Subject: Robot vacuum with mop

Hello,

We mould plastics and rubber for household appliances and supply several retail brands. They now ask for a robot vacuum cleaner that maps a home by lidar and mops hard floors in the same run. We expect to build 100,000 a year, at a works cost of no more than €70 each without the dock.

It works in furnished flats. It has to turn on the spot between legs 370 mm apart, pass under furniture 105 mm off the floor, and sweep to within 25 mm of a room's corner. Soft bristles may reach past the body. Empty, it should weigh 3 kg at most. The brands will promise 0.3 m/s, 2,000 Pa of suction and 0.8 hours at full suction.

We want room for 0.15 litres of dust and 0.13 litres of water, and all wheels must stay on the floor with 0.25 kg of the two aboard. People lean on these machines and kick them, so allow 100 N down on the highest point and 100 N against the front. The top should stay glossy after years under sofas. The laser must be class 1 to IEC 60825-1.

Our dock is already tooled. It gives 19 V and 1 A through two sprung contacts, 80 mm apart across the robot and 52 mm behind its front edge. They need plates 26 mm square, flush with an underside 10 mm above the floor. The dock also sends a 38 kHz infrared beacon.

Owners must be able to clear hair from the brushes, empty the dust and refill the water without tools. A screwdriver is fine for the battery.

Our toolroom builds moulds with straight slides, but no lifters or collapsing cores. Assembly is by hand, so please keep to five kinds of screw or fewer.

Regards

# The design

**The outline that turns between chair legs**

A flat-fronted body reaches corners well, but at 330 mm wide its own front corners sweep 2 × √(165² + 165²) = 467 mm, and the limit is 370. A round body turning about its wheels sweeps little more than its diameter. I take a diameter of 330 mm at the rubber strip on the bumper. With the mop at the rear, the farthest point lies 167 mm from the middle of the axle, so the sweep is 334 mm.

A round body leaves the corner of the room to a side brush. The bumper's rim reaches 167 mm out at the sides, so from the brush's axis to the corner is 101 mm. A tip radius of 79 mm leaves about 22 mm unswept.

**Water behind the axle**

Dust and water could lift out through the top, but that needs a third and large opening in the glossy cover, where spilt water would run in. A drawer at the rear carries both instead, with the mop under it. The space below the filter is about 138 × 49 × 30 mm, or 0.2 litres. The tank is 3,000 mm² by 52 mm, or 0.15 litres.

This load sits 122 mm behind the axle. Battery and main board therefore go in front, with two steel weights of 0.11 kg beside the caster. I estimate the empty robot's centre of mass at 14 mm ahead of the axle. Loaded, it lies (2.7 × 14 − 0.25 × 122) / 2.95 = 2.5 mm ahead. Without the weights it would fall behind the axle and the caster would lift.

**Wheels that follow the floor**

A motor in line with the axle would reach inboard from x = 100 to 69, and the roller's chamber ends at 79. So the motor sits on the pivot of a swinging arm, and four spur stages run 55.8 mm back to the wheel. The wheel can drop 25 mm. A spring of about 21 N on a 22 mm horn gives some 8 N at the tyre. At rest the robot puts about 12 N there, so the arm then stays on its upper stop on a flat floor.

The ratio is 57.7 and the wheel 68 mm. At 85 rpm that is 0.3 m/s. Carpet and mop drag, taken as a quarter of the weight, need 7.2 N / 2 × 0.034 = 0.12 N m a wheel, against 0.2 continuous and 0.9 peak. With a full drawer a wheel carries 14 N, and the tyre slips at about 0.7 × 14 × 0.034 = 0.33 N m. That puts 28 N on the last gear's teeth, less than 20 MPa.

With a hand on the turret each wheel carries about 50 N. The nylon axle sees 50 × 4 / 33 = 6 MPa where it leaves its ball bearing.

Meshing gears alternate between acetal and PA6. Brushed motors and one set of gears, lids and wheels for both sides serve the €70; only arm and hood are handed.

**A roller that floats, and air that doesn't leak**

A roller fixed in the chassis would lose the floor or jam on carpet. This one hangs in a deck pivoted 38.5 mm ahead of it, and floats from 2 mm below the floor to 4 mm above. A brushed motor drives it through 6.4 to 1 at about 900 rpm. It has 0.05 N m continuous; 2 N of bristle drag at 19.3 mm needs 0.04. Motor current shows a jam, so it needs no encoder.

The deck's air outlet moves nearly 10 mm up and down with the float. A sliding seal there would wear on grit, so a silicone bellows joins it to a fixed frame. The drawer meets two foam gaskets end on, and nothing wipes them.

The fan sits after the filter, on the left flank. Its 50 mm impeller at 21,000 rpm has a tip speed of 55 m/s. A little over half of 1.2 × 55² gives the 2,000 Pa. Its 0.01 N m takes 22 W of the motor's 30.

**Seeing out from under a hand**

The rangefinder is a bought class 1 core. It turns at 360 rpm on a ball bearing, driven by a belt at 4.9 to 1. The head gets 3 mN m continuous and 8 peak; the drag of bearing and belt is still to be measured. It looks through an 8 mm gap under a PC-ABS cap. Three posts of 4.8 mm hide 3 × 4.8 / (π × 70) = 6.5% of the view. The cap tops out at 96 mm.

A 100 N hand loads the posts to 100 / (3 × 9.6) = 3.5 MPa, or a single post to 100 / 9.6 = 10 MPa if it leans on the rim. PC-ABS yields at about 50. Legs under the cage come down on the screw heads of the lidar's pillars, so the chassis takes the load. The cap itself sets the height: under a spread palm a 2 mm roof may sink 1.4 mm, and the legs have 0.2 mm of play, so a head turning 1.5 mm below would rub. The roof is therefore 3 mm thick and stands 2.5 mm above the head. Even a fist in its middle, which bends it about 2.5 times as far as a palm, sinks it only 1.4 × 2.5 × (2/3)³ = 1.0 mm, or 1.2 mm with the legs' play.

The cover round it is 3 mm toughened glass. It costs 0.5 kg, but sofa frames don't scratch it as they would plastic.

**Taking the kick**

The bumper slides back 4 mm against two leaf springs and closes two microswitches. Then it meets stops on the chassis at 45 degrees. Each takes 50 / cos 45° = 71 N on about 37 mm², or 2 MPa. The chassis' nose waits half a millimetre farther back.

**Shapes for straight moulds**

At 100,000 a year nearly every structural piece is injection moulded, mostly in ABS. Snap hooks normally call for lifters. Here each barb has a window or an open edge in line with it, through which a blade of the opposite mould half forms it. Eyes, grooves and vents get straight slides. Most rubber pieces are pressed; the inlet's flap and the foam seals are die-cut. The tank's lid is welded by ultrasound, since screws and a gasket would add labour and a leak path.

**Power, board and leads**

Four 18650 cells give 14.4 × 2.6 = 37 Wh. At 45 W that lasts 0.83 h. Peaks add up to 2 + 2 + 2.5 + 0.6 + 2.1 + 0.5 = 9.7 A, under a 10 A fuse. One board across the front has 21 sockets, one for each device. Some leads run through forks on the chassis, and the pump's lead hangs in hooks above the drawer. Pump, fan, motors, switches, sensors and bearings are bought.

**Building and cleaning it**

Wheel arms, roller deck, lidar and drawer are built as units. Chassis fittings come first, then arms, deck, fan, duct, lidar and board. The upper shell is held by seven screws from below, and the bumper follows. There are 71 thread-forming screws in two sizes, and two sizes of motor screw.

The owner pulls out the drawer, unsnaps the guard and tilts the roller out. The side brush and the caster's roller pull off. Four screws free the battery hatch.

**Check against the brief**

- Turning between legs 370 mm apart: met, 334 mm.
- Height 105 mm: met, 96 mm.
- Corner within 25 mm: met, about 22 mm.
- Mass 3 kg: met on an estimate of 2.7 kg; to be weighed.
- Speed 0.3 m/s: met at 85 rpm.
- Suction 2,000 Pa: to be tested, also with a dusty filter. If it falls short, the fan must turn faster, and if that takes more than about 2 W extra, the run of 0.8 h needs larger cells.
- Run of 0.8 h: to be tested. It is 0.83 h at the pack's nominal capacity, with little spare for an aged one. Above 37.4 / 0.8 = 47 W, or if the promise is to hold as the pack ages, it needs cells of more than 2.6 Ah.
- Dust 0.15 l and water 0.13 l: met, 0.2 and 0.15 l. At the pump's full 5 ml a minute the water would last 30 minutes of a run of 48, so the software must run the pump in pulses, half of the time, and the water then lasts 60 minutes.
- Wheels down with 0.25 kg: to be tested. On the estimated centre of mass the caster carries only about 0.6 N at rest. With that centre about 50 mm up, a forward start or a stop from reverse lifts it at 9.81 × 2.5 / 50 = 0.49 m/s². The drive software must therefore ramp both at 0.25 m/s², which leaves the caster about half its load. It must back up at no more than 0.1 m/s, so the robot still stops within 0.1² / (2 × 0.25) = 0.02 m. The ramp is to be set again from the measured centre of mass. If the empty robot's centre proves 3 mm farther back than estimated, the caster lifts even at rest, and the steel weights must grow first.
- 100 N on top: met on this estimate. A post sees at most 10 MPa of about 50, and under a fist the cap comes down 1.2 mm, against a gap of 2.5 mm above the turning head.
- 100 N in front: stops met, since even one alone would see 141 / 37 = 4 MPa and ABS yields at about 40; the bumper as a whole to be tested.
- Glossy top: to be tested. The plastic cap stands 19 mm above the glass and meets sofa frames first, so it needs a hard coat, which isn't in the model yet.
- Laser class 1: the core is bought as such; its maker's report to IEC 60825-1 must be in hand before release.
- Dock: met. Plates are 26 mm square, 80 mm apart, 52 mm back and flush at 10 mm; a receiver for the beacon sits behind the front window. Charging at 0.5 A takes over five hours.
- Cleaning without tools: met.
- Straight slides only: met. Screws: met, four kinds.
- Cost €70: not costed; a priced parts list has to settle it before moulds are ordered. Brushed motors, shared wheel parts and the missing roller encoder serve it.

Door sills are also untested: the mop's carrier hangs only 4 mm above the floor. A higher sill can catch it, and its front edge would then need a ramp.

design.py (build123d, millimetres) builds the pieces and their assembly, and ends with product, the parts list, where each made piece names the folder of its shop programs. Its other words: bodies: what moves as one, the first standing still; joins: how the copies of a body hold; joints: a tree, each at 0 in the pose drawn; after: joints that move first; stops: copies that meet at the end of a range; couples: gears, screws, belts and cables; followers: pushed along until they touch; rolls: how it runs on the floor; springs: their two ends; cables: drawn only; order: each copy with the way it comes from, and how far; show: about six seconds of the product at work; along: threaded on before the wire is fixed; slings: cloth or cord fast to two bodies; bends: pressed aside as the other moves; limbs: a latch, tab or flap that bends as part of its piece; yearly: how many are made in a year; spec: the ratings, loads, sizes and flows of such a product; turn: leaves its place by turning; drives: what moves each axis; tools: tool points with their payload. Part 1 of 4:

FILE: design.py
"""Round lidar robot vacuum with mop. The front is -y and its left is +x; azimuths count from the front to the left."""

import math
from functools import cache

from build123d import *


SIDES = (1, -1)  # left, right
DRAFT, WALL, THIN, PLAY = 0.6, 2, 1.6, 0.2
SMALL_PILOT, SMALL_CLEAR, SMALL_BOSS, SMALL_HEAD = 1.7, 2.5, 4.6, 4.6  # for ST2.2, ISO 7049
LARGE_PILOT, LARGE_CLEAR, LARGE_BOSS = 2.3, 3.2, 6  # for ST2.9, ISO 7049

# Underside
FLOOR, SKIN, FLAT_R, SLOPE_R, LEDGE = 10, 2.2, 118, 145, 24.5
FRONT_R, REAR_R, TAB_R, NOSE, FRONT_WALL_TOP = 151.5, 160.3, 155.5, 157.5, 63.8
FRONT_WALLS = [(11, 32), (38, 41), (49, 52), (68, 72), (90, 94)]  # azimuths
TOWERS = [(60, -105), (-60, -105), (86.5, -23), (-78, -25.5), (145.5, 22.5), (-145.5, 22.5), (-111, 55)]
TOWER_BORE, TOWER_TOP, BOX_TOWER, BOX_TOWER_TOP = 8, 56, (111, 55), 21
WHEEL_POD, WHEEL_POD_Z, BLISTER, BLISTER_Z = (110, 136, -54, -38), 13, (2, 8, 42, 47), 9.2
CONTACT_X, CONTACT_Y, CONTACT, CONTACT_T, CONTACT_TAB, CONTACT_FOLD = 40, -113, 26, 0.4, 6, 4
HATCH, HATCH_TOP, HATCH_SEAT = (-68.3, -3.5, -98.5, -17.5), 17, 15.4
HATCH_SCREWS = [(-64.3, -84.5), (-64.3, -33.5), (-7.5, -77), (-7.5, -26.5)]
PACK_AT, PACK_Z, PACK, PACK_CAP, PACK_BAY, PACK_ROOF = (-37, -59.5), 12, (38, 73, 38), 7, (-56.3, -17.7, -96.3, -22.6), 51.4  # four 18650 cells and an end cap
SOCKET_AT, BLADES = (-47, -27.3), [2.4 * k for k in range(-2, 3)]  # the pack plugs in as it is pushed home
GATE_AT, RIB_XS, RIB_YS = (20, -53), (6, 27, 56, 76), (-88, -76, -44, -28)  # ribs
WEIGHTS, WEIGHT, WEIGHT_Z = [(41, -122), (-41, -122)], (28, 7, 24), 26  # they keep the caster down with a full tank and no mop
CLIFF_AZIMUTHS, CLIFF_R, CLIFF, CLIFF_EAR, CLIFF_SEAT = (0, 61, -61), 147.8, (22, 7), 15, 31.5

# Upper shell, plate and keys
TOP, PLATE_R, PLATE_Z, PLATE_T, PLATE_ROOM, CEILING = 76, 151.5, 73.7, 3, 1.1, 71.5
PLATE_TOP, BED, BED_T, BED_AZIMUTHS = PLATE_Z + PLATE_T, (128, 140, -30, 30), 0.8, (45, 135, 225, 315)  # foam tape under the plate
RIM_Z, SHELL_R, SHELL_TOP_R, GAP = 22, 162.7, 161.4, 9
STEP_R, STEP_Z, LIP_Z, SKIRT_Z = 144.2, 70.5, 70.9, 64  # ledge for the bumper's lip
VENT_AZIMUTH, VENTS, VENT_PITCH, VENT_W, VENT_Z = 119, 13, 4.8, 1.7, (33, 50)
POWER_AZIMUTH, POWER_Z, POWER_CUT = -103.5, 63, (13.6, 8.6)
KEY_Y, KEY_D, KEY_STEM, KEY_WELL_D, KEY_WELL_Z, KEY_FLANGE, KEY_TRAVEL, LIGHT_BAR = -116, 32, 9, 37.6, 67, 1.4, 1.1, (21, 3.5)
KEY_SWITCH_H = 4.6  # 5 when free: its dome holds the key up against the plate

# Bumper
BUMPER_R, BUMPER_TOP_R, BUMPER_Z, BUMPER_TRAVEL, BUMPER_FLOAT, LIP_R = 164, 162.7, 24.2, 4, 3.5, 148.3
NOSE_X, BUMPER_SWING, SWING_BACK = 13, 1, 1.25  # hit on a flank, the bumper gives a little and swings about the chassis' nose
BUFFER_R, BUFFER_Z, BUFFER_AZIMUTH, BUFFER_GROOVE = 165, (24.8, 35), 72, 0.5
FRONT_WINDOW, FRONT_WINDOW_Z, SIDE_WINDOW, SIDE_WINDOW_Z, SIDE_AZIMUTH, LENS_T = (62, 20), 50, (15, 28), 47, 78, 1.4
RIM_R, RIM_LOW, RIM_SCREW_R, RIM_SCREW_AZIMUTHS, RIM_BOSS_TOP, RIM_PLAY = 150, 20, 158.8, (18, 51.5, 87), BUMPER_Z, 0.5
PEG, PEG_SLANT = (149.5, 153.5, -14, -6), 30  # floats in a notch of the chassis; the slanted fronts of the two notches stop the bumper and centre it
BUMP_AZIMUTH, BUMP_R, BUMP_Z, BUMP_STOP_R = 45, 152.9, 29, 159
LEAF_AZIMUTH, LEAF_Y, LEAF_Z, LEAF_T, LEAF_W, LEAF_ROOT, LEAF_ARM, LEAF_ANGLE = 35, -152, 37, 0.2, 7, 10, 24, 14
LEAF_SEAT, LEAF_TAB, LEAF_BEND_R, LEAF_SCREW_Y, LEAF_PEG_Y = 47.5, 8, 2.4, -137, -130
RECEIVER_Z, RECEIVER_SCREWS = 45, [(13, -133), (-13, -133)]
WALL_SENSOR_R, WALL_SENSOR_Z, WALL_SENSOR_EAR = 148.5, 36, 9
SWITCH_PITCH, SWITCH_T, LEVER_AT, LEVER_TRAVEL = 6.5, 5.8, (-5.4, 5.3), 12  # 13 x 6 microswitch

# Drive wheels; each stage is (module, pinion, wheel)
TRACK, AXLE_Y, WHEEL_D, WHEEL_W, WHEEL_RIM_D, TREADS = 216, 2, 68, 16, 58, 32
STAGES, SHIFT = [(0.5, 12, 36), (0.5, 14, 34), (0.6, 12, 38), (0.8, 12, 30)], 0.3
GEAR_X = [sum(m * (p + w) / 2 for m, p, w in STAGES[:k]) for k in range(5)]
LAYERS = [(2.2, 5.4), (5.7, 8.9), (9.2, 12.6)]
ARM_X, ARM_R, ARM_FLOOR, ARM_H, ARM_W, ARM_L, PIVOT_Z, DROP = 117, 15, 1.8, 13.2, 15, GEAR_X[4], 44, 25
ARM_SLOPE = math.degrees(math.asin((PIVOT_Z - WHEEL_D / 2) / ARM_L))
ARM_SWING = round(math.degrees(math.asin((PIVOT_Z - WHEEL_D / 2 + DROP) / ARM_L)) - ARM_SLOPE, 1)
PIVOT_Y = AXLE_Y - ARM_L * math.cos(math.radians(ARM_SLOPE))
ARM_SCREWS = [(x, s * y) for x, y in ((18, 11.8), (46.5, 12.4)) for s in SIDES]
SLEEVE_D, TRUNNION_D, HORN_R, HORN_W, HORN_T, SPRING_D, SPRING_WIRE, SPRING_POST_Y = 28, 7, 22, 4, 4, 6.6, 0.9, 10
SPRING_X, SPRING_HOOK_Z = ARM_X + ARM_H - HORN_T / 2, 67.2
WELL = [(97.5, -69), (135, -69), (135, 25.5), (117.5, 25.5), (117.5, 38.5), (97.5, 38.5)]
WELL_FRONT, HOOD_TOP, HOOD_SCREWS, DROP_SWITCH_AT = -44, 61.6, [(110, -76.5), (142, 4), (127, 33)], (114, -39.7)
MOTOR_D, MOTOR_L, MOTOR_PITCH, MOTOR_BOSS, SHAFT_D, SHAFT_FLAT, AXLE_D, AXLE_HEX = 24.4, 30.8, 17, 6.4, 2, 0.5, 8, 6.8  # 370 can motor, 688 bearing
GEAR_PINS = [(GEAR_X[1], 2, 0.5, 4.1), (GEAR_X[2], 2, 0.5, 5.4), (GEAR_X[3], 3, -3.5, ARM_FLOOR)]  # place, diameter, foot, and top of its seat
GEAR_PIN_TOP, PIN_GRIP, PIN_PRESS, HOOD_EAR_T = 16.5, 3, 0.025, 2.8

# Caster and side brush
CASTER_Y, CASTER_WELL_D, CASTER_ROOF, CASTER_BOSS_TOP, DOME_R, DOME_Z = -117, 47, 31.2, 42, 21.5, 27
TRAIL, CASTER_D, CASTER_W, STEM_D, STEM_HEAD, CASTER_AXLE, AXLE_NECK, CHEEK_T = 8, 22, 20, 5, (7, 1), (3, 28), 2.4, 2.8
BRUSH_AT, BRUSH_R, BRUSH_TURN, HUB_D, HUB_Z, HUB_COLLAR, HUB_SQUARE = (-97, -92), 79, -69, 21, 11, 13, 6.5
DISH_R, DISH_Z, CUP_D, CUP_Z, BRUSH_SEAT, BRUSH_EAR, BRUSH_EAR_TURN, FELT_T = (19, 38), 20, 28, 17, 29, 19, -25, 1.5
TUFT = [(14, 12.6), (24, 8), (36, 2.9), (52, 0.8), (BRUSH_R, 0.6)]  # radius and height along one arm

# Roller and its deck
ROLLER_Y, ROLLER_Z, ROLLER_D, CORE_D, CORE_BORE, CORE_X, TWIST, ROWS, TUFT_PITCH = 26, 19.3, 38.6, 18, 14, (-67, 73), 70, 4, 3.7
ROOT_D, COLLAR_D, COLLAR_X, CAP_SKIRT, DOVETAIL = 23, 26, (23, 27), 2, [(10, 2.2), (11, 1.6)]  # radius and half width of the grooves
CHAMBER_R, CHAMBER_X, SHELF_Z, SHELF_END, DECK_PIVOT, DECK_ARM_X, DECK_PIN = 19.8, (-71, 79), 12.2, 59.3, (-12.5, 17.9), 33, 4.8
DECK_DROP, DECK_LIFT, DECK_LUG_X = 3, 6, 62  # the roller floats from 2 below the floor to 4 above it
DECK_SCREWS = [(s * (DECK_ARM_X + 6), DECK_PIVOT[0] + 5.1) for s in SIDES]
ROLLER_STAGES, TRAIN_TURN, CASE_H, PINION_Z = [(0.7, 12, 40), (0.8, 15, 29)], 130, 9.8, 5.4
TRAIN = [sum(m * (p + w) / 2 for m, p, w in ROLLER_STAGES[k:]) for k in (2, 1, 0)]
CASE_SCREWS, CASE_LID_SCREWS = [(25.5, -6.1), (10, 21.5)], [(14, 9), (-27, 4), (-9, 35)]  # from the roller's axis
GUARD, GUARD_TAB, MOUTH = (-80, 91, 2.6, 59.5), (-32, 34, 69.4), (-70.5, 77.5, 10.5, 41.5)
GUARD_PROFILE = [(GUARD[2], 8), (12, 3.3), (42, 3.3), (GUARD[3], 8.3), (GUARD_TAB[2], 8.3)]
LATCH_XS, LATCH_Y, LATCH_T, CATCH_XS, HOOK_W, HOOK_T, HOOK_LEAN, BARB = (-19, 21), 66.2, 2.5, (-45, 45), 8, 1.2, 0.15, 0.6
GUARD_PEG, GUARD_PEGS = (5, 1.4), [(-52, 55), (52, 55)]
GUARD_PANELS = [(-77.5, -71.7, 33, 41.5), (81.5, 87.5, 33, 41.5)]
THROAT, THROAT_Y, SPIGOT_L, SPIGOT_T, BEARING_BLOCK, DRIVE_BEARING = (-31, 31, 28, 40), 49.5, 3, 1.4, (-78.8, -72.8, 16), (12, 18, 4)
INLET_Y, INLET_BACK, INLET_X, INLET_Z, BOOT_T, BOOT_GRIP, BOOT_FOLD = 69, 70.4, 38, 24, 0.75, 0.33, 37  # the frame at the boot's fixed end
CUFF_T, CUFF_GROOVE, CUFF_WALL, CUFF_DEPTH = 1.5, 1.2, 1.2, 2.5  # the boot's cuffs are squeezed in grooves round the spigots
CUFF_RIM = SPIGOT_T + CUFF_GROOVE + CUFF_WALL

# Drawer with dust bin and water tank, and the mop
BIN_X, BIN_Y, BIN_R, BIN_Z, BIN_TOP, LID_T, PARTITION_Y, RAIL_X, RAIL_END = 71, 73, 161.6, 12.2, 66, 2, 124, 66, 122
LINTEL = BIN_TOP + LID_T + 1
PUMP_WELL, LATCH_WELL, LATCH_SEAT, LATCH_TRAVEL = (-18, 18, 134, 148), (-18, 18, 150, 158.6), 40, 3
KEEPER_Y = LATCH_WELL[3] - PLAY  # where the latch's hook bears on the upper shell
PUMP_AT, HOSE_D, GROMMET_D, HOSE_BEND, DRAIN_X, FILLER_AT, FILLER_D, TERMINAL_AT = (-2, 141), 4, 7, 6, 13, (-45, 139), 13, (8, 141)
FILTER_Z, FILTER_T, FOLDS, OUTLET, JOG = 44, 13, 96, (-35, 35, 57, 62.6), (-64.8, 109)  # the jog in a corner of the bin keys the filter
LID_HINGE, LID_LUG, KNUCKLE_W, KNUCKLE_D, HINGE_PIN, LID_OPEN, LID_CATCH = (70.2, BIN_TOP), (46, 51), 4, 4.4, (2, 10), 120, (-67.6, 116, 53)
SEAL, SEAL_GAP, FACE_SEAL, FAN_RING_T = 3, 2.1, 4, 4  # foam, squeezed by about a third
CLIP_Y, CLIP_W, STUD_D, STUDS = 154, 5, 5.1, [(-50, 84), (30, 84)]
CLIPS = [(-12, CLIP_Y), (12, CLIP_Y), (-14.4, 136.6)]  # in the two dry wells
MOP_HOOK_XS, MOP_HOOK_Y, MOP_LIP_Z = (-56, 56), 71.6, 18  # hooks on the drawer's front, which carry the mop's weight
PAD_T, TAPE_T, PAD_FRONT, PAD_EAR, PAD_WIDE, PAD_REAR, HEM_W = 4.4, 1, 69.5, (92, 124, 54), (132, 94), 169, 3.5
TAPES, GUTTER_Y, DRIPS = [(-100, 85), (100, 85), (0, 115), (0, 155)], 97, [(-75, 2.4), (-25, 1.6), (25, 1.6), (75, 2.4)]
CARRIER_Z, CARRIER_TOP = 4, 9.5  # lower than the pad is thick, so it presses the pad on the floor

# Fan
FAN_AT, FAN_R, FAN_Z, FAN_NECK, FAN_SEAT, IMPELLER_D = (105.5, 73), 28.5, (35.6, 51.4), 28, 33, 50
BOX_D, BOX_R, BOX_Z, BOX_T, BOX_FLARE = 61.2, 159.6, 26.7, 1.3, 10  # the box that leads the exhaust to the vents
EXHAUST_T, EXHAUST_AZIMUTHS, FAN_LEAD_TURN = 2.5, (106.4, 132.6), 235
DUCT_Z, DUCT_MOUTH, DUCT_SCREWS = (54, 68.4), 70.2, [(-47, 64), (99, 112), (141, 37)]
DUCT = [(-39, DUCT_MOUTH - PLAY, 2), (39, DUCT_MOUTH - PLAY, 2), (39, 65.5, 0.5), (64, 65.5, 6), (110, 99, 18), (131.5, 68.5, 18), (77.5, 31, 15), (-39, 31, 15)]
FAN_SPOUT, SPEAKER_AT, SPEAKER_Z = (134, 44.5, 64), (-108, 76), 32

# Lidar
LIDAR_Y, TURRET_TOP, CAP_D, CAP_Z, CAP_T, RING_D, RING_TOP, POST_W, HEAD_D, HEAD_TOP = -28, 96, 70, 86, 3, 74, 78, 4.8, 60, 90.5  # the cap's roof may sag under a hand, clear of the head
LIDAR_Z, LIDAR_BEARING_Z, ROTOR_Z, BELT_Z, BELT_D, PULLEYS = 55.5, 58.5, 66.5, 62.8, 1.5, (54, 11)
LIDAR_MOTOR_R, LIDAR_MOTOR_TURN, LIDAR_TURNS, CAGE_TURNS, CAGE_Z, CAGE_FOOT, ENCODER_R = 50, 152, (45, 166, 285), (335, 100, 205), 65.5, 60.1, 21
EYE_SCREWS, EYES, EYE_Z = [(-13, 0), (13, 0)], [(-12, 6), (11, 8)], 82

# Main board
BOARD, BOARD_Z, BOARD_T, BOARD_NOTCH, SHIELD_Z = (72, 52, -52, -96, -132), 58.5, 1.6, 36, 68.6  # half widths, then rear, step and front
BOARD_HOLE, BOARD_SCREWS, SHIELD_PEGS = 2.7, [(17, -108), (-17, -108), (-46, -72), (46, -72)], [(34, -60), (-34, -60), (48, -128), (-48, -128)]
PLUGS = {  # x, y, and the way that the mouth faces: one socket for each device
    "battery": (-48.5, -52, 90), "lidar": (44.4, -52, 90), "left drop": (55.6, -52, 90), "right drop": (-62, -52, 90),
    "left wheel": (72, -87.4, 0), "fan": (72, -72.9, 0), "roller": (72, -61.5, 0),
    "right wheel": (-72, -87.4, 180), "power": (-72, -76.3, 180), "speaker": (-72, -69.2, 180), "pump": (-72, -61.5, 180),
    "left wall": (52, -117, 0), "right wall": (-52, -117, 180), "left bump": (40.5, -132, 270), "right bump": (-40.5, -132, 270),
    "left cliff": (31.5, -132, 270), "right cliff": (-31.5, -132, 270), "front cliff": (-12.5, -132, 270),
    "side brush": (-22, -132, 270), "beacon": (12, -132, 270), "dock": (22, -132, 270)}
PLUG_PEGS = [(PLUGS["battery"][0] + s * 3.85, PLUGS["battery"][1] - 4.6) for s in SIDES]  # of the battery's Micro-Fit 3.0 socket
FORK_TOP, FORK_SLOT, FORK_WEB = 63, (8, 8), 8.5  # the posts that hold the leads, each tied to a wall by a web
CABLE_FORKS = [(-87.5, 0, 0, PIVOT_Z - 1), (68, -125, 120, FORK_TOP - 1), (-68, -125, 60, FORK_TOP - 1)]  # x, y, turn and top of the web
LEAD_HOOKS, LEAD_HOOK_Z = [(-50, 78, 0), (-50, 108, 180), (-22, 128, 90), (0, 128, 270)], LINTEL + 1  # x, y and turn of the hooks that keep the pump's lead above the drawer


# Sketches and features

def polar(r, angle, at=(0, 0)):
    return at[0] + r * math.cos(math.radians(angle)), at[1] + r * math.sin(math.radians(angle))


def around(r, azimuth):
    return polar(r, azimuth - 90)


def outline(*corners, r=0):
    """A polygon; a third number rounds that corner, r rounds all others."""
    face = Face(Wire.make_polygon([c[:2] for c in corners]))
    for c in corners:
        if radius := c[2] if len(c) > 2 else r:
            face = face.fillet_2d(radius, [face.vertices().sort_by_distance(c[:2])[0]])
    return face if face.normal_at().Z > 0 else -face


def rect(x0, x1, y0, y1, r=0, grow=0):
    (x0, x1), (y0, y1) = sorted((x0, x1)), sorted((y0, y1))
    return outline((x0 - grow, y0 - grow), (x1 + grow, y0 - grow), (x1 + grow, y1 + grow), (x0 - grow, y1 + grow), r=r)


def patch(w, h, at=(0, 0), r=0):
    return rect(at[0] - w / 2, at[0] + w / 2, at[1] - h / 2, at[1] + h / 2, r)


def disc(d, at=(0, 0)):
    return Face(Wire.make_circle(d / 2, Plane((*at, 0))))


def discs(d, places):
    return [disc(d, at) for at in places]


def ring(outer, inner, at=(0, 0)):
    return disc(outer, at) - disc(inner, at)


def link(a, b, da, db=None):
    """Two circles and the tangents between them."""
    ra, rb, way = da / 2, (db or da) / 2, math.degrees(math.atan2(b[1] - a[1], b[0] - a[0]))
    open_by = math.degrees(math.acos((ra - rb) / math.dist(a, b)))
    pa, pb = ([polar(r, way + turn, c) for turn in turns] for r, c, turns in ((ra, a, (open_by, 180, -open_by)), (rb, b, (-open_by, 0, open_by))))
    return Face(Wire([Edge.make_three_point_arc(*pa), Edge.make_line(pa[2], pb[0]), Edge.make_three_point_arc(*pb), Edge.make_line(pb[2], pa[0])]))


def slot(w, h, at=(0, 0)):
    dx, dy = max(w - h, 0) / 2, max(h - w, 0) / 2
    return link((at[0] - dx, at[1] - dy), (at[0] + dx, at[1] + dy), min(w, h))


def sector(r0, r1, a0, a1):
    return ring(2 * r1, 2 * r0) & outline((0, 0), *[around(2 * r1, a0 + (a1 - a0) * k / 3) for k in range(4)])


def hexagon(across):
    return outline(*[polar(across / math.sqrt(3), 60 * k) for k in range(6)])


def grown(face, by):
    return Face(face.faces()[0].outer_wire().offset_2d(by, kind=Kind.ARC))


def sided(face, side):
    return face if side > 0 else face.mirror(Plane.YZ)


def teeth(module, count, shift, gap_behind=False):
    """A 20 degree involute spur gear with a tooth toward +x, or a gap toward -x."""
    angle, pitch = math.radians(20), module * count / 2
    base, tip, root = pitch * math.cos(angle), pitch + module * (1 + shift), pitch - module * (1.25 - shift)
    involute = lambda a: math.tan(a) - a
    half = lambda r: math.degrees((math.pi / 2 + 2 * shift * math.tan(angle) - 0.12) / count + involute(angle) - involute(math.acos(min(base / r, 1))))
    foot, edges = max(base, root), []
    for k in range(count):
        mid = 360 * k / count + (180 + 180 / count) * gap_behind
        up, down = ([polar(r, mid + s * half(r)) for r in (foot, (2 * foot + tip) / 3, tip)] for s in (-1, 1))
        start, end, onward = polar(root, mid - half(foot)), polar(root, mid + half(foot)), polar(root, mid + 360 / count - half(foot))
        edges += [Edge.make_three_point_arc(*up), Edge.make_line(up[2], down[2]), Edge.make_three_point_arc(*down[::-1]), Edge.make_line(end, onward)]
        if foot > root:
            edges += [Edge.make_line(start, up[0]), Edge.make_line(down[0], end)]
    return Face(Wire(edges))


def prism(sketch, a, b, draft=DRAFT, axis="z"):
    """The sketch, drawn at level a of the axis and extruded to level b; it narrows on the way, or widens if the draft is negative."""
    plane, sign = {"z": (Plane.XY, 1), "x": (Plane.YZ, 1), "y": (Plane.XZ, -1)}[axis]
    start, way, solids = plane.offset(sign * a), plane.z_dir * sign * (b - a), []
    for face in (f for part in (sketch if isinstance(sketch, list) else [sketch]) for f in part.faces()):
        solid = Solid.extrude(start * face, way)
        flanks = [f for f in solid.faces() if abs(f.normal_at().dot(plane.z_dir)) < 0.5]
        solids.append(solid.draft(flanks, Plane(start.origin, z_dir=way), draft) if draft else solid)
    return solids


def boss(sketch, a, b, draft=DRAFT, axis="z"):
    add(prism(sketch, a, b, draft, axis))


def pocket(sketch, a, b, draft=DRAFT, axis="z"):
    add(prism(sketch, a, b, draft, axis), mode=Mode.SUBTRACT)


def drill(d, places, a, b, axis="z"):
    pocket(discs(d, places), a, b, 0, axis)


def core_pins(d, places, a, b, axis="z"):
    """Pins that core holes for thread-forming screws, with a lead-in at level a."""
    plane = {"z": Plane.XY, "x": Plane.YZ}[axis]
    return [plane * turned((0, a), (d / 2 + 0.3, a), (d / 2 + 0.03, a + math.copysign(0.3, b - a)), (d / 2 + 0.03 - abs(b - a) / 95, b), (0, b), at=at) for at in places]


def pilots(d, places, a, b, axis="z"):
    add(core_pins(d, places, a, b, axis), mode=Mode.SUBTRACT)


def seat(d, at, a, b, lead=0.4, grip=None):
    """A plain bore for a pin or bearing, with a lead-in at level a; a deep one tapers down to the length of its grip."""
    land = b - math.copysign(grip or abs(b - a) - lead, b - a)
    add(turned((0, a), (d / 2 + lead, a), (d / 2, land), (d / 2, b), (0, b), at=at), mode=Mode.SUBTRACT)


def turned(*profile, at=(0, 0), azimuths=(90, 450)):
    """A profile of (radius, height), revolved about an upright axis."""
    face = Rot(0, 0, azimuths[0] - 90) * (Plane.XZ * outline(*profile))
    return Solid.revolve(face, azimuths[1] - azimuths[0], Axis.Z).translate((*at, 0))


def hook(at, way, z0, z1, width=HOOK_W, lean=0, t=HOOK_T, barb=BARB, ramp=False):
    """A snap arm whose barb points along way (+1 or -1) and catches at z1; at is (middle of its width, its face). With a ramp of 45 degrees, a pull frees it."""
    u, tip = lambda out: at[1] + way * out, z1 + barb * ramp
    profile = outline((u(-t - lean), z0), (u(-lean), z0), (u(0), z1), (u(barb), tip), (u(barb), tip + 0.5), (u(-0.4), tip + 2.2), (u(-t + 0.1), tip + 2.2))
    return prism(profile, at[0] - width, at[0] + width, 0, "x")[0] & prism(patch(width, 20, at), z0, tip + 3)[0]


def d_bore():
    """Presses on a motor's shaft, whose flat carries the torque."""
    return disc(SHAFT_D - 0.06) - rect(SHAFT_FLAT - 0.03, SHAFT_D, -SHAFT_D, SHAFT_D)


def on_deck(y, z, lift):
    """Where a point of the deck lies when the deck is turned up by lift."""
    dy, dz = y - DECK_PIVOT[0], z - DECK_PIVOT[1]
    return polar(math.hypot(dy, dz), math.degrees(math.atan2(dz, dy)) + lift, DECK_PIVOT)


def bumper_r(z):
    return BUMPER_R + (BUMPER_TOP_R - BUMPER_R) * (z - BUMPER_Z) / (TOP - 3.5 - BUMPER_Z)


LIDAR_AT, CASTER_AT, KEY_AT = (0, LIDAR_Y), (0, CASTER_Y), (0, KEY_Y)
RIM_SCREWS = [around(RIM_SCREW_R, s * a) for s in SIDES for a in RIM_SCREW_AZIMUTHS]
BRUSH_SCREWS = [polar(s * BRUSH_EAR, BRUSH_EAR_TURN, BRUSH_AT) for s in SIDES]
LIDAR_SCREWS, CAGE_SCREWS = [polar(BOARD_NOTCH, a) for a in LIDAR_TURNS], [polar(42, a) for a in CAGE_TURNS]
LIDAR_MOTOR_AT = polar(LIDAR_MOTOR_R, LIDAR_MOTOR_TURN)
LIDAR_MOTOR_SCREWS = [polar(s * 8, LIDAR_MOTOR_TURN, LIDAR_MOTOR_AT) for s in SIDES]
SWITCH_HOLES, MOTOR_HOLES = [(s * SWITCH_PITCH / 2, 0) for s in SIDES], [(0, s * MOTOR_PITCH / 2) for s in SIDES]
TRAIN_AT = [polar(r, TRAIN_TURN) for r in TRAIN]
ON_LIDAR, ON_ROLLER = Pos(*LIDAR_AT), Location(Plane((0, ROLLER_Y, ROLLER_Z), (0, 1, 0), (1, 0, 0)))
ON_CASE = ON_ROLLER * Pos(0, 0, CHAMBER_X[1])
ON_TRAIN = [ON_CASE * Rot(0, 0, TRAIN_TURN) * Pos(r, 0) for r in TRAIN]
ON_ARM = [Location(Plane((s * ARM_X, PIVOT_Y, PIVOT_Z), (0, *polar(1, -ARM_SLOPE)), (s, 0, 0))) for s in SIDES]
ON_CLIFF = [Rot(0, 0, a) * Pos(0, -CLIFF_R) * Rot(0, 0, 180 * (a > 0)) for a in CLIFF_AZIMUTHS]
ON_WALL_SENSOR = [Rot(0, 0, s * SIDE_AZIMUTH) * Pos(0, -WALL_SENSOR_R, WALL_SENSOR_Z) for s in SIDES]
ON_BUMP = [Rot(0, 0, s * BUMP_AZIMUTH) * Pos(0, -BUMP_R, BUMP_Z) * Rot(0, 0, 180) for s in SIDES]
ON_LEAF = [Rot(0, 0, s * LEAF_AZIMUTH) for s in SIDES]
ON_DROP = [Pos(*DROP_SWITCH_AT, HOOD_TOP + SWITCH_T) * Rot(180, 0, 0), Pos(-DROP_SWITCH_AT[0], DROP_SWITCH_AT[1], HOOD_TOP) * Rot(0, 0, 180)]
ON_KEY = [Pos(*KEY_AT) * Rot(0, 0, a) for a in (0, 180)]


def spot(place, x=0, y=0, z=0):
    return tuple((place * Pos(x, y, z)).position)


def spots(place, points):
    return [spot(place, *p)[:2] for p in points]


CLIFF_SCREWS = [spot(at, CLIFF_EAR)[:2] for at in ON_CLIFF]
WALL_SENSOR_SCREWS = [spot(at, s * WALL_SENSOR_EAR)[:2] for at in ON_WALL_SENSOR for s in SIDES]
BOTH_HOOD_SCREWS = [(s * x, y) for s in SIDES for x, y in HOOD_SCREWS]
LEAF_SCREWS, LEAF_PEGS = ([spot(at, 0, y)[:2] for at in ON_LEAF] for y in (LEAF_SCREW_Y, LEAF_PEG_Y))
PILLARS, HOOD_CORES = spots(ON_LIDAR, LIDAR_SCREWS), BOTH_HOOD_SCREWS[1::3]


# Body

@cache
def underside(lift):
    """All that lies above the robot's underside, raised by lift."""
    low, high = FLOOR + lift, LEDGE + lift
    with BuildPart() as body:
        add(turned((0, low), (FLAT_R, low), (SLOPE_R, high), (300, high), (300, 200), (0, 200)))
        add(turned((0, 0), (2 * DISH_R[1] - DISH_R[0], 0), (2 * DISH_R[1] - DISH_R[0], 2 * FLOOR - DISH_Z + lift + 0.01), (DISH_R[0], DISH_Z + lift), (0, DISH_Z + lift), at=BRUSH_AT), mode=Mode.SUBTRACT)
        boss([patch(CONTACT + 4 - lift, CONTACT + 4 - lift, (s * CONTACT_X, CONTACT_Y), 5) for s in SIDES], low, high + 1, -28)  # flats for the charging pads
        boss(rect(-BIN_X - 5, BIN_X + 5, 60, RAIL_END + 2, 5, -lift / 2), low, high + 1, -28)  # flat along the drawer's rails
        boss([sided(rect(*WHEEL_POD, 5 - lift, -0.8 * lift), s) for s in SIDES], WHEEL_POD_Z + lift, high + 1, -8)  # pods under the front ends of the wheel arms
    return body.part


def well_wall():
    return grown(outline(*WELL, r=1), WALL) - outline(*WELL, r=1)


def hatch_outline(grow=0):
    return rect(*HATCH, 3 + grow, grow)


def peg_outline(x0, x1, rear):
    front = lambda x: (x, PEG[2] - (x - PEG[0]) * math.tan(math.radians(PEG_SLANT)))
    return outline(front(x0), front(x1), (x1, rear), (x0, rear))


def chassis_outline():
    front = disc(2 * FRONT_R) + [Rot(0, 0, a) * rect(-13, 13, -TAB_R, -140, 2) for a in CLIFF_AZIMUTHS]
    front += [rect(-NOSE_X, NOSE_X, -NOSE, -140, 0.5)] + [sector(140, BUMP_STOP_R, s * BUMP_AZIMUTH - 3, s * BUMP_AZIMUTH + 3) for s in SIDES]  # take a knock on the bumper
    front += [sided(rect(140, PEG[1] + 1.5, PEG[2] - 12, PEG[2] + 3, 2), s) for s in SIDES]  # front stops of its pegs
    notches = [sided(peg_outline(PEG[0] - BUMPER_FLOAT, REAR_R, PEG[3] + BUMPER_TRAVEL), s) for s in SIDES]
    return front + (disc(2 * REAR_R) & rect(-200, 200, GAP + WALL + 0.8, 200)) - notches


def upright(sketch, top):
    """A wall or post that grows from its top down to the chassis floor."""
    return prism(sketch, top, FLOOR, -DRAFT)


CRADLE_TOP, WEIGHT_TOP = DECK_PIVOT[1] + DECK_PIN / 2 + PLAY, WEIGHT_Z + WEIGHT[2]
POSTS = [  # places, top, depth of the hole
    (BOARD_SCREWS[:2] + BOARD_SCREWS[3:], BOARD_Z, 18), (BOARD_SCREWS[2:3], BOARD_Z, 5.6), (RECEIVER_SCREWS, RECEIVER_Z, 11), (LEAF_SCREWS, LEAF_SEAT, 12),
    (CLIFF_SCREWS, CLIFF_SEAT, 5.6), (WALL_SENSOR_SCREWS, WALL_SENSOR_Z, 9), (BRUSH_SCREWS, BRUSH_SEAT + 3, 6.4), (DUCT_SCREWS, DUCT_Z[0], 18)]


def hood_ears(d):
    return [link(at, polar(5.6, way, at), d) for at, way in zip(HOOD_SCREWS, (90, 180, 270))]


def floor_at(place):
    """The height of the underside's slope."""
    return FLOOR + (LEDGE - FLOOR) * (math.hypot(*place) - FLAT_R) / (SLOPE_R - FLAT_R)


def wheel_well():
    with BuildPart() as well:
        add(upright(well_wall() - rect(118, 150, -80, PIVOT_Y - 5.6), PIVOT_Z) + upright(discs(LARGE_BOSS - 0.4, HOOD_SCREWS) + hood_ears(1.1), PIVOT_Z))
        drill(SLEEVE_D + 0.4, [(PIVOT_Y, PIVOT_Z)], 90, 100, "x")
        drill(TRUNNION_D + 0.4, [(PIVOT_Y, PIVOT_Z)], 130, 140, "x")
    return well.part


def drawer_bay():
    notch, low_top = THROAT[1] + 4.2, DUCT_Z[0] - 0.5
    with BuildPart() as bay:
        add(upright((rect(-BIN_X - 2.1, BIN_X + 2.1, BIN_Y - 2.2, 200) - rect(-BIN_X - 0.7, BIN_X + 0.7, BIN_Y - 0.8, 210)) & disc(2 * REAR_R - 3), BIN_TOP))
        add(upright([sided(rect(notch + 0.3, INLET_X + 1.8, INLET_Y - 1.7, BIN_Y - 1.5), s) for s in SIDES], THROAT[3] + 2))  # cheeks with a slot for the inlet frame
        pocket(rect(-INLET_X - PLAY, INLET_X + PLAY, INLET_Y, INLET_BACK + 0.05), INLET_Z, TOP, -DRAFT)
        pocket(rect(-notch, notch, INLET_Y + 0.5, BIN_Y + 2), INLET_Z, TOP, -DRAFT)  # for the boot's gasket
        pocket(rect(-100, 100, 60, BIN_Y + 1), low_top, TOP, -1)  # for the fan duct and the bin's hinge
    return bay.part


def rail_ramps():
    """Lead a drawer that comes in low on to its rails."""
    return prism(outline((RAIL_END - 8, BIN_Z), (RAIL_END, BIN_Z - 1.4), (RAIL_END, BIN_Z + 1), (RAIL_END - 8, BIN_Z + 1)), -BIN_X, BIN_X, 0, "x")


def mop_hook_room():
    return prism([patch(HOOK_W + 2.4, 6, (x, MOP_HOOK_Y)) for x in MOP_HOOK_XS], 0, MOP_LIP_Z + 3.2)


def deck_cradle(x, y):
    with BuildPart() as cradle:
        add(upright(patch(11.4, DECK_PIN + 3.6, (x, DECK_PIVOT[0]), 1) + disc(LARGE_BOSS, (x, y)), CRADLE_TOP))
        pocket(link(DECK_PIVOT, (DECK_PIVOT[0], 30), DECK_PIN + 0.3), x - 7, x + 7, 0, "x")
    return cradle.part


def cable_fork(x, y, turn, web_top):
    place, (width, depth) = Pos(x, y) * Rot(0, 0, turn), FORK_SLOT
    with BuildPart() as fork:
        add(upright(place * rect(-FORK_WEB, width / 2 + 1.5, -0.6, 0.6), FORK_TOP))
        pocket(place * rect(-2 * FORK_WEB, -width / 2 - 1.5, -3, 3), FORK_TOP, web_top)
        pocket(place * patch(width, 5), FORK_TOP, FORK_TOP - depth, 2)
    return fork.part


def chassis_fittings():
    """Walls, towers and bosses that stand on the chassis floor."""
    with BuildPart() as fittings:
        add([wheel_well(), wheel_well().mirror(Plane.YZ), drawer_bay(), *[deck_cradle(*at) for at in DECK_SCREWS], *[cable_fork(*at) for at in CABLE_FORKS],
             *upright(discs(TOWER_BORE + 2.8, TOWERS), TOWER_TOP), *upright(disc(TOWER_BORE + 2.8, BOX_TOWER), BOX_TOWER_TOP), *upright(discs(LARGE_BOSS, PILLARS), LIDAR_Z),
             *upright(hatch_outline(WALL), HATCH_TOP + WALL), *upright(rect(*PACK_BAY, 2.3, 1.7), PACK_ROOF + WALL), *upright(discs(SMALL_BOSS + 0.4, HATCH_SCREWS), HATCH_TOP + 8),
             *upright([link(TOWERS[1], (PACK_BAY[0] + 1, PACK_BAY[2]), 5), patch(LARGE_BOSS + 0.4, 3, (PILLARS[1][0], PILLARS[1][1] - 1.5))], PACK_ROOF + 1),  # webs to the pack's bay
             *upright([disc(CASTER_WELL_D + 3.4, CASTER_AT), disc(5, (PACK_BAY[1] + 0.7, PACK_BAY[2] - 1.2))], CASTER_ROOF + WALL), *upright(disc(STEM_D + 4, CASTER_AT), CASTER_BOSS_TOP),
             *[post for places, top, _ in POSTS for post in upright(discs(SMALL_BOSS, places), top)], *upright(discs(3.6, LEAF_PEGS), LEAF_SEAT),
             *upright(discs(LARGE_BOSS, WEIGHTS), WEIGHT_TOP - PLAY), *upright([patch(22, 1.3, at) + patch(1.3, 22, at) for at in WEIGHTS], WEIGHT_Z),
             *upright(ring(FAN_NECK - 2, FAN_NECK - 5, FAN_AT), BOX_Z), *upright(ring(27, 23.6, SPEAKER_AT), SPEAKER_Z),
             *upright([rect(x - 0.6, x + 0.6, -92, -4) for x in RIB_XS] + [rect(-16.5, 96, y - 0.6, y + 0.6) for y in RIB_YS], FLOOR + 8)])
        add(underside(SKIN / 2), mode=Mode.INTERSECT)
    return fittings.part


def make_chassis():
    wheel_opening = grown(outline(*WELL, r=1), -0.5) & rect(0, 200, WELL_FRONT, 200)
    deck_opening = rect(*GUARD, 1.5, 0.6) + rect(*GUARD_TAB[:2], GUARD[2], GUARD_TAB[2], 0, 0.6)
    drawer_opening = rect(-RAIL_X, RAIL_X, BIN_Y, 200) + rect(-BIN_X - 0.3, BIN_X + 0.3, RAIL_END, 200)
    with BuildPart() as chassis:
        boss(chassis_outline(), 0, LEDGE + SKIN + 1, 0)
        add(underside(0), mode=Mode.INTERSECT)
        add(underside(SKIN), mode=Mode.SUBTRACT)
        boss(outline(*zip(BLISTER, (FLOOR, BLISTER_Z, BLISTER_Z, FLOOR))), -WELL[0][0] - 1, GUARD[0], 0, "x")
        pocket([wheel_opening, sided(wheel_opening, -1), deck_opening, drawer_opening], 0, 40, 0)
        pocket([sided(rect(DECK_ARM_X - 4, -CHAMBER_X[0] - 2, -3.6, GUARD[2]), s) for s in SIDES], SHELF_Z, SHELF_Z - 0.9, 0)  # lets the deck sink
        add(rail_ramps(), mode=Mode.SUBTRACT)
        pocket([at * patch(CLIFF[0] + 0.3, CLIFF[1] + 0.3, r=1) for at in ON_CLIFF], LEDGE - 3, LEDGE + 3, 0)
        pocket([patch(CONTACT + 0.4, CONTACT + 0.4, (s * CONTACT_X, CONTACT_Y), 4.2) for s in SIDES], FLOOR - 1, FLOOR + CONTACT_T, 0)
        pocket([patch(1.6, CONTACT_TAB + 0.4, (s * CONTACT_X + k * (CONTACT / 2 - 0.6), CONTACT_Y)) for s in SIDES for k in SIDES], FLOOR, FLOOR + 6, 0)
        pocket(ring(8, 5.6, GATE_AT), FLOOR - 1, FLOOR + 0.3, 0)
        boss(disc(5, GATE_AT), FLOOR, BLISTER_Z, 0)  # stub of the sprue
        add(prism(disc(CUP_D, BRUSH_AT), DISH_Z + 1, CUP_Z, 1) + prism(disc(CUP_D, BRUSH_AT), DISH_Z + 1, BRUSH_SEAT, 1))  # cup round the side brush's hub, and seat of its motor
        add(prism(disc(CUP_D - 3.2, BRUSH_AT), CUP_Z - 1, DISH_Z, 1) + prism(disc(CUP_D - 3.2, BRUSH_AT), BRUSH_SEAT + 1, DISH_Z + WALL, 1) + prism(disc(17, BRUSH_AT), FLOOR, BRUSH_SEAT, 0), mode=Mode.SUBTRACT)
        add([chassis_fittings(), *prism([sector(FRONT_R - 1.85, FRONT_R - 0.45, *sorted((s * a, s * b))) for s in SIDES for a, b in FRONT_WALLS], FRONT_WALL_TOP, LEDGE + SKIN / 2, -DRAFT),
             *prism([Pos(0, 0, -BUMP_Z) * at * patch(11, 3.4) for at in ON_BUMP], BUMP_Z, LEDGE + SKIN / 2, -DRAFT),
             *prism(discs(1.9, [p for at in ON_BUMP for p in spots(at, SWITCH_HOLES)]), BUMP_Z, BUMP_Z + 3, 0), *prism(discs(2.4, LEAF_PEGS), LEAF_SEAT, LEAF_SEAT + 1.5, 0)])
        add([*prism(discs(TOWER_BORE + 0.1, TOWERS), FLOOR - 1, TOWER_TOP - WALL), *prism(discs(LARGE_CLEAR, TOWERS), TOWER_TOP - WALL, TOWER_TOP, 0),
             *prism(hatch_outline(0.35), FLOOR - 1, HATCH_TOP, 1), *prism(rect(*PACK_BAY, 0.8, 0.2), FLOOR, PACK_ROOF), *prism(patch(14, 7, SOCKET_AT, 2), PACK_ROOF - 1, PACK_ROOF + 3, 0),
             *prism(disc(TOWER_BORE, BOX_TOWER), FLOOR - 1, BOX_TOWER_TOP - WALL), *prism(disc(LARGE_CLEAR, BOX_TOWER), FLOOR, BOX_TOWER_TOP, 0), *prism(discs(3.4, HOOD_CORES), FLOOR, PIVOT_Z - 13),
             *mop_hook_room(), *core_pins(LARGE_PILOT, PILLARS, LIDAR_Z, LIDAR_Z - 24), *core_pins(LARGE_PILOT, WEIGHTS, WEIGHT_TOP - PLAY, WEIGHT_Z),
             *prism(disc(CASTER_WELL_D, CASTER_AT), FLOOR - 1, CASTER_ROOF), *prism(disc(STEM_D + 0.25, CASTER_AT), CASTER_ROOF, CASTER_BOSS_TOP, 0),
             *core_pins(SMALL_PILOT, HATCH_SCREWS, HATCH_TOP, HATCH_TOP + 6.5), *[core_pins(LARGE_PILOT, [at], PIVOT_Z, PIVOT_Z - 11 if at in HOOD_CORES else floor_at(at) + SKIN + 1)[0] for at in BOTH_HOOD_SCREWS], *core_pins(LARGE_PILOT, DECK_SCREWS, CRADLE_TOP, FLOOR + 1.2),
             *[pin for places, top, depth in POSTS for pin in core_pins(SMALL_PILOT, places, top, top - depth)]], mode=Mode.SUBTRACT)
    return chassis.part


def make_hatch():
    with BuildPart() as hatch:
        boss(hatch_outline() - disc(CASTER_WELL_D, CASTER_AT), HATCH_TOP, FLOOR, 1)
        add(underside(0), mode=Mode.INTERSECT)
        hollow = prism(hatch_outline(-1.5) - disc(CASTER_WELL_D + 3, CASTER_AT) - discs(SMALL_HEAD + 2.4, HATCH_SCREWS), HATCH_TOP, FLOOR, 1)[0]
        add(hollow & underside(WALL), mode=Mode.SUBTRACT)
        pocket(discs(SMALL_HEAD, HATCH_SCREWS), FLOOR - 1, HATCH_SEAT)
        drill(SMALL_CLEAR, HATCH_SCREWS, FLOOR, HATCH_TOP)
    return hatch.part


def make_counterweight():
    return tube(*WEIGHT)


def make_battery_pad():
    with BuildPart() as pad:
        boss(patch(PACK[0] - 12, 18, r=2), 0, 2, 0)
    return pad.part


def make_charging_pad(folded=True):
    """A plate with two tabs that pass the floor and are folded over on it."""
    t, r, edge, high = CONTACT_T, CONTACT_T, CONTACT / 2, SKIN + CONTACT_T
    bend = math.pi / 2 * (r + t / 2)
    if folded:
        tab = outline((edge - 2, 0), (edge, 0, r + t), (edge, high, r + t), (edge - CONTACT_FOLD, high), (edge - CONTACT_FOLD, high - t), (edge - t, high - t, r), (edge - t, t, r), (edge - 2, t))
    else:
        top = high + CONTACT_FOLD - 2 * (r + t) + bend
        tab = outline((edge - 2, 0), (edge, 0, r + t), (edge, top), (edge - t, top), (edge - t, t, r), (edge - 2, t))
    with BuildPart() as pad:
        boss(patch(CONTACT, CONTACT, r=4) - [patch(CONTACT_TAB + 1.6, 3, (0, s * edge)) for s in SIDES], 0, t, 0)
        boss([tab, sided(tab, -1)], -CONTACT_TAB / 2, CONTACT_TAB / 2, 0, "x")
    return pad.part


def shell_body(wall=0):
    """The upper shell's outside, or the room in it."""
    deck, low = CEILING + WALL - wall, RIM_Z - 10 * bool(wall)
    crest = [(158.3, TOP - wall), (152.8, deck)] if wall else [(159, TOP, 1), (157.6, TOP, 1), (PLATE_R + PLATE_ROOM, deck)]
    rear = [(0, low), (SHELL_R - wall + (RIM_Z - low) / 40, low), (SHELL_TOP_R - wall, TOP - 3 - wall / 2, 2 - wall), *crest, (0, deck)]
    front = [(0, low), (FRONT_R + 0.7 - wall, low), (FRONT_R - wall, STEP_Z - wall), (STEP_R - wall, STEP_Z - wall), (STEP_R - 0.1 - wall, deck), (0, deck)]
    with BuildPart() as body:
        add(turned(*rear, azimuths=(90, 270)))
        pocket(rect(-200, 200, -50, GAP + wall), low, TOP + 1, -0.5)
        add(turned(*front, azimuths=(180, 540)))
    return body.part


def vent_slots():
    """Slanted slots, evenly spaced round the flank, as seen from the side."""
    lean = 0.42 * (VENT_Z[1] - VENT_Z[0] - VENT_W)
    y = lambda along: around(SHELL_R, VENT_AZIMUTH + math.degrees(along / SHELL_R))[1]
    middles = [(k - (VENTS - 1) / 2) * VENT_PITCH for k in range(VENTS)]
    return [link((y(at - lean), VENT_Z[1] - VENT_W / 2), (y(at + lean), VENT_Z[0] + VENT_W / 2), VENT_W * 0.9) for at in middles]


def tape_beds():
    return prism([Rot(0, 0, a) * grown(sector(*BED), 0.5) for a in BED_AZIMUTHS], PLATE_Z - BED_T, TOP, -2)


def at_lead_hooks(*sizes):
    return [Pos(x, y) * Rot(0, 0, turn) * rect(*sizes) for x, y, turn in LEAD_HOOKS]


def lead_hook_windows():
    """Under the plate; the mould forms the hooks through them."""
    return prism(at_lead_hooks(-3.3, 1.9, -2.7, 2.7), TOP, LEAD_HOOK_Z, 3)


POWER_AT = (around(SHELL_TOP_R - 0.6, POWER_AZIMUTH)[1], POWER_Z)

def make_upper_shell():
    with BuildPart() as shell:
        add(shell_body())
        add(shell_body(WALL), mode=Mode.SUBTRACT)
        pocket(rect(-200, 200, -200, GAP), SKIRT_Z, 0, 0)
        pocket(rect(-FRONT_R - 0.3, FRONT_R + 0.3, 0, GAP + 5), SKIRT_Z, 0, -DRAFT)
        pocket(rect(-BIN_X - 0.4, BIN_X + 0.4, 120, 200), LINTEL, 0, -DRAFT)  # mouth of the drawer
        pocket(vent_slots(), 170, 100, 0, "x")
        pocket(vent_slots() + [patch(*POWER_CUT, POWER_AT)], -170, -100, 0, "x")  # for the speaker and the power switch
        up = dict(b=CEILING + 0.5, draft=-DRAFT)
        boss(discs(LARGE_BOSS, TOWERS), TOWER_TOP, CEILING + 1, -DRAFT)
        boss(discs(SMALL_BOSS, spots(ON_LIDAR, CAGE_SCREWS)), CAGE_Z + WALL, **up)
        y, z = on_deck(ROLLER_Y, ROLLER_Z, DECK_LIFT)
        boss([patch(1.2, 10, (-50, y)) + patch(10, 1.2, (-50, y))], z + CHAMBER_R + THIN, **up)  # stops the deck
        boss([rect(x - 0.6, x + 0.6, BIN_Y + 1, RAIL_END) for x in (-60, -25, 25, 60)], BIN_TOP + LID_T + 0.4, **up)  # keep the drawer down
        boss([rect(-40, 88, 27, 28.2)] + [rect(s * 76, s * 76 + 1.2, -90, -20) for s in SIDES], CEILING - 3, **up)  # ribs
        boss(rect(-9, 9, KEEPER_Y, LATCH_WELL[3] + 1.4), LINTEL, CEILING + 2.2, -DRAFT)  # keeper of the drawer's latch, which holds the gaskets squeezed
        boss(at_lead_hooks(-2.6, 2.8, -2, 2), LEAD_HOOK_Z, LINTEL)  # hooks for the pump's lead, each with a stem and a lip
        boss(at_lead_hooks(1.4, 2.8, -2, 2), LEAD_HOOK_Z, **up)
        add(lead_hook_windows(), mode=Mode.SUBTRACT)
        boss(at_lead_hooks(-2.6, -1.6, -2, 2), LEAD_HOOK_Z, CEILING - 0.8)
        boss(disc(KEY_WELL_D + 3, KEY_AT), KEY_WELL_Z, **up)
        pocket(disc(KEY_WELL_D, KEY_AT), TOP, KEY_WELL_Z + THIN)
        stems = [spot(at, 0, -KEY_STEM)[:2] for at in ON_KEY]
        boss(discs(7.8, stems), KEY_WELL_Z + 1, CEILING - 1)
        drill(5.2, stems, KEY_WELL_Z, TOP)
        pocket(patch(10.2, LIGHT_BAR[1] - 0.3, KEY_AT), KEY_WELL_Z, TOP, 0)
        drill(RING_D + 0.5, [LIDAR_AT], CEILING - 1, TOP)
        add(tape_beds(), mode=Mode.SUBTRACT)
        pilots(LARGE_PILOT, TOWERS, TOWER_TOP, CEILING)
        pilots(SMALL_PILOT, spots(ON_LIDAR, CAGE_SCREWS), CAGE_Z + WALL, CEILING + 1)
    return shell.part


def make_top_plate():
    with BuildPart() as plate:
        add(turned((0, PLATE_Z), (PLATE_R, PLATE_Z), (PLATE_R, PLATE_TOP - 0.6), (PLATE_R - 0.6, PLATE_TOP), (0, PLATE_TOP)))
        drill(RING_D + 2 * PLATE_ROOM, [LIDAR_AT], PLATE_Z, PLATE_TOP)
        drill(KEY_D + 2 * PLATE_ROOM, [KEY_AT], PLATE_Z, PLATE_TOP)
    return plate.part


def make_plate_tape():
    with BuildPart() as tape:
        boss(sector(*BED), 0, BED_T, 0)
    return tape.part


def make_key():
    half, under = rect(-30, 30, -30, -0.15), PLATE_Z
    bar = slot(LIGHT_BAR[0] + 0.4, LIGHT_BAR[1] + 0.4)
    with BuildPart() as key:
        boss((disc(KEY_D) & half) - bar, under, PLATE_TOP + 0.1, 1)
        boss((disc(KEY_D + 4.4) & half) - bar, under, under - KEY_FLANGE, 0)  # flange under the plate
        pocket(disc(KEY_D - 3) & rect(-30, 30, -30, -3.4), under - KEY_FLANGE, PLATE_TOP - 1.5, 2)
        boss(patch(4.6, 1.1, (0, -KEY_STEM)) + patch(1.1, 4.6, (0, -KEY_STEM)), BOARD_Z + BOARD_T + KEY_SWITCH_H, PLATE_TOP - 1, -0.5)  # stem that stops on its switch's case
    return key.part


def make_light_bar():
    with BuildPart() as bar:
        boss(slot(*LIGHT_BAR), KEY_WELL_Z + THIN, PLATE_TOP + 0.1)
        boss(patch(10, LIGHT_BAR[1] - 0.5), KEY_WELL_Z + THIN, BOARD_Z + BOARD_T + 2.5)  # reaches down to the lamps
    return bar.part


def make_turret_cage():
    cap, foot = CAP_D / 2, RING_D / 2
    with BuildPart() as cage:
        add(turned((0, TURRET_TOP), (cap - 2.2, TURRET_TOP, 1), (cap - 0.1, TURRET_TOP - 2.2, 1), (cap, CAP_Z), (cap - WALL, CAP_Z), (cap - WALL - 0.1, TURRET_TOP - CAP_T - 1.2), (cap - 3.2, TURRET_TOP - CAP_T), (0, TURRET_TOP - CAP_T)))
        add(turned((cap + 0.2, CAGE_Z), (foot + 0.1, CAGE_Z), (foot - 0.1, RING_TOP, 1.2), (cap, RING_TOP)))
        with PolarLocations(0, 3):
            post = outline((-POST_W / 2 - 2, CAP_Z), (-POST_W / 2, CAP_Z, 1.5), (-POST_W / 2 + 0.1, TOP - 1), (POST_W / 2 - 0.1, TOP - 1), (POST_W / 2, CAP_Z, 1.5), (POST_W / 2 + 2, CAP_Z), (POST_W / 2 + 2, CAP_Z + 1), (-POST_W / 2 - 2, CAP_Z + 1))
            add(prism(post, -foot, -25, 0, "y")[0] & turned((cap - WALL + 0.2, TOP - 1), (cap + 1, TOP - 1), (cap + 1, RING_TOP - 0.6), (cap + 0.1, RING_TOP), (cap, CAP_Z), (cap - WALL, CAP_Z), azimuths=(-20, 20)))
        boss([link(polar(foot, a), at, 11, 6) - disc(CAP_D + 1) for a, at in zip(CAGE_TURNS, CAGE_SCREWS)], CAGE_Z, CAGE_Z + WALL, 0)  # ears
        boss([sector(cap + 0.3, foot, a + 86, a + 94) for a in LIDAR_TURNS], CAGE_Z, CAGE_FOOT)  # legs that pass a load on to the lidar's pillars
        drill(SMALL_CLEAR, CAGE_SCREWS, CAGE_Z, CAGE_Z + 2)
    return cage.part


# Bumper

def bumper_body(wall=0):
    """The bumper's outside, or the room in it."""
    low = BUMPER_Z - 5 * bool(wall)
    if wall:
        crest = [(bumper_r(CEILING) - wall, CEILING), (159.4, TOP - 2.6), (156.4, LIP_Z), (LIP_R - 1, LIP_Z)]
    else:
        crest = [(BUMPER_TOP_R, TOP - 3.5, 2), (160.2, TOP - 0.5, 0.8), (158.8, TOP - 0.5, 0.5), (155.8, TOP - 2.9), (LIP_R - 1, TOP - 3.4)]
    return turned((0, low), (bumper_r(low) - wall, low), *crest, (0, crest[-1][1]), azimuths=(-90, 90))


def buffer_band(inner, outer):
    return turned(*[(bumper_r(z) + out, z) for z, out in ((BUFFER_Z[0], inner), (BUFFER_Z[0], outer), (BUFFER_Z[1], outer), (BUFFER_Z[1], inner))], azimuths=(-BUFFER_AZIMUTH, BUFFER_AZIMUTH))


def window_cut(size, z, face):
    """A bevelled opening at the front, of this size where y is face."""
    return prism(slot(size[0] + 4, size[1] + 4, (0, z)), face - 3.5, face + 5, 30, "y")[0]


def make_bumper():
    with BuildPart() as bumper:
        add(bumper_body())
        boss_room = prism([Rot(0, 0, s * a) * link((0, -RIM_SCREW_R), (0, -BUMPER_R), SMALL_BOSS - 0.4) for s in SIDES for a in RIM_SCREW_AZIMUTHS], RIM_BOSS_TOP - 1, TOP, -DRAFT)
        add(bumper_body(WALL).cut(*boss_room), mode=Mode.SUBTRACT)
        drill(2 * LIP_R, [(0, 0)], 0, TOP)
        pocket(rect(-200, 200, 0, 10), BUMPER_Z, TOP, -0.5)
        add(buffer_band(-BUFFER_GROOVE, 2), mode=Mode.SUBTRACT)
        add(window_cut(FRONT_WINDOW, FRONT_WINDOW_Z, -bumper_r(FRONT_WINDOW_Z) + 1), mode=Mode.SUBTRACT)
        add([Rot(0, 0, s * SIDE_AZIMUTH) * window_cut(SIDE_WINDOW, SIDE_WINDOW_Z, -bumper_r(SIDE_WINDOW_Z)) for s in SIDES], mode=Mode.SUBTRACT)
        pilots(SMALL_PILOT, RIM_SCREWS, RIM_BOSS_TOP, RIM_BOSS_TOP + 18)
    return bumper.part


def make_bumper_rim():
    inside = disc(2 * RIM_R) & rect(-SLOPE_R - 0.5, SLOPE_R + 0.5, -200, 200)
    notches = [Rot(0, 0, a) * rect(-17, 17, -TAB_R + 0.5, -130, 3) for a in CLIFF_AZIMUTHS] + [link(BRUSH_AT, (BRUSH_AT[0], BRUSH_AT[1] - BUMPER_TRAVEL), CUP_D + 2 * BUMPER_FLOAT + 1)]
    toe = outline((BUMPER_R - 3, -17), (BUMPER_R - 1.2, -17), (BUMPER_R + 3, -5, 3), (BUMPER_R + 2.6, 0), (BUMPER_R - 3, 0))
    floor = RIM_LOW + WALL
    with BuildPart() as rim:
        add(turned((140, RIM_LOW), (BUMPER_R - 0.05, RIM_LOW, 2), (BUMPER_R, BUMPER_Z), (BUMPER_R - WALL, BUMPER_Z), (BUMPER_R - WALL - 0.1, floor), (140, floor), azimuths=(-90, 90)))
        boss([sector(RIM_R - 1, RIM_R + 1.4, s * a - 4, s * a + 4) for s in SIDES for a in (12, 30, 72)] + [sided(rect(PEG[0] - 2, PEG[1], PEG[2] - 8, PEG[3]), s) for s in SIDES], floor, LEDGE - RIM_PLAY, 0)  # keep it down under the chassis
        pocket(inside + notches, RIM_LOW, BUMPER_Z, 0)
        boss([sided(toe, s) for s in SIDES], floor, BUMPER_Z, 1)
        boss([sided(toe - disc(2 * BUMPER_R + 0.3) - rect(0, 200, -20, -9), s) for s in SIDES], BUMPER_Z, BUMPER_Z + 1.8, 5)
        boss([sided(peg_outline(*PEG[:2], PEG[3]), s) for s in SIDES], LEDGE - RIM_PLAY, LEDGE + SKIN - 0.2, 0)
        boss([sided(rect(NOSE_X + 0.25, NOSE_X + 3, -NOSE - 3, 0.3 - TAB_R), s) for s in SIDES], floor, LEDGE + SKIN - 0.2)  # lugs that straddle the chassis' nose
        boss(discs(SMALL_HEAD + 2.6, RIM_SCREWS), floor, RIM_BOSS_TOP, 0)
        drill(SMALL_HEAD, RIM_SCREWS, RIM_LOW, RIM_BOSS_TOP - 1.6)
        drill(SMALL_CLEAR, RIM_SCREWS, RIM_LOW, RIM_BOSS_TOP)
    return rim.part


def make_buffer_strip():
    low, high = BUFFER_Z[0] + 0.1, BUFFER_Z[1] - 0.1
    with BuildPart() as strip:
        add(turned((bumper_r(low) - BUFFER_GROOVE, low), (BUFFER_R, low, 0.5), (BUFFER_R - 0.2, high, 0.7), (bumper_r(high) - BUFFER_GROOVE, high), azimuths=(-BUFFER_AZIMUTH + 0.1, BUFFER_AZIMUTH - 0.1)))
    return strip.part


def lens_layer(outer, inner):
    return turned(*[(bumper_r(z) - WALL - depth, z) for z, depth in ((BUMPER_Z, inner), (BUMPER_Z, outer), (CEILING, outer), (CEILING, inner))], azimuths=(-25, 25))


def make_window(size, z):
    with BuildPart() as lens:
        boss(slot(size[0] + 3, size[1] + 3, (0, z)), -170, -140, 0, "y")
        add(lens_layer(0, LENS_T), mode=Mode.INTERSECT)
    return lens.part


def make_front_window():
    return make_window(FRONT_WINDOW, FRONT_WINDOW_Z)


def make_side_window():
    return make_window(SIDE_WINDOW, SIDE_WINDOW_Z)
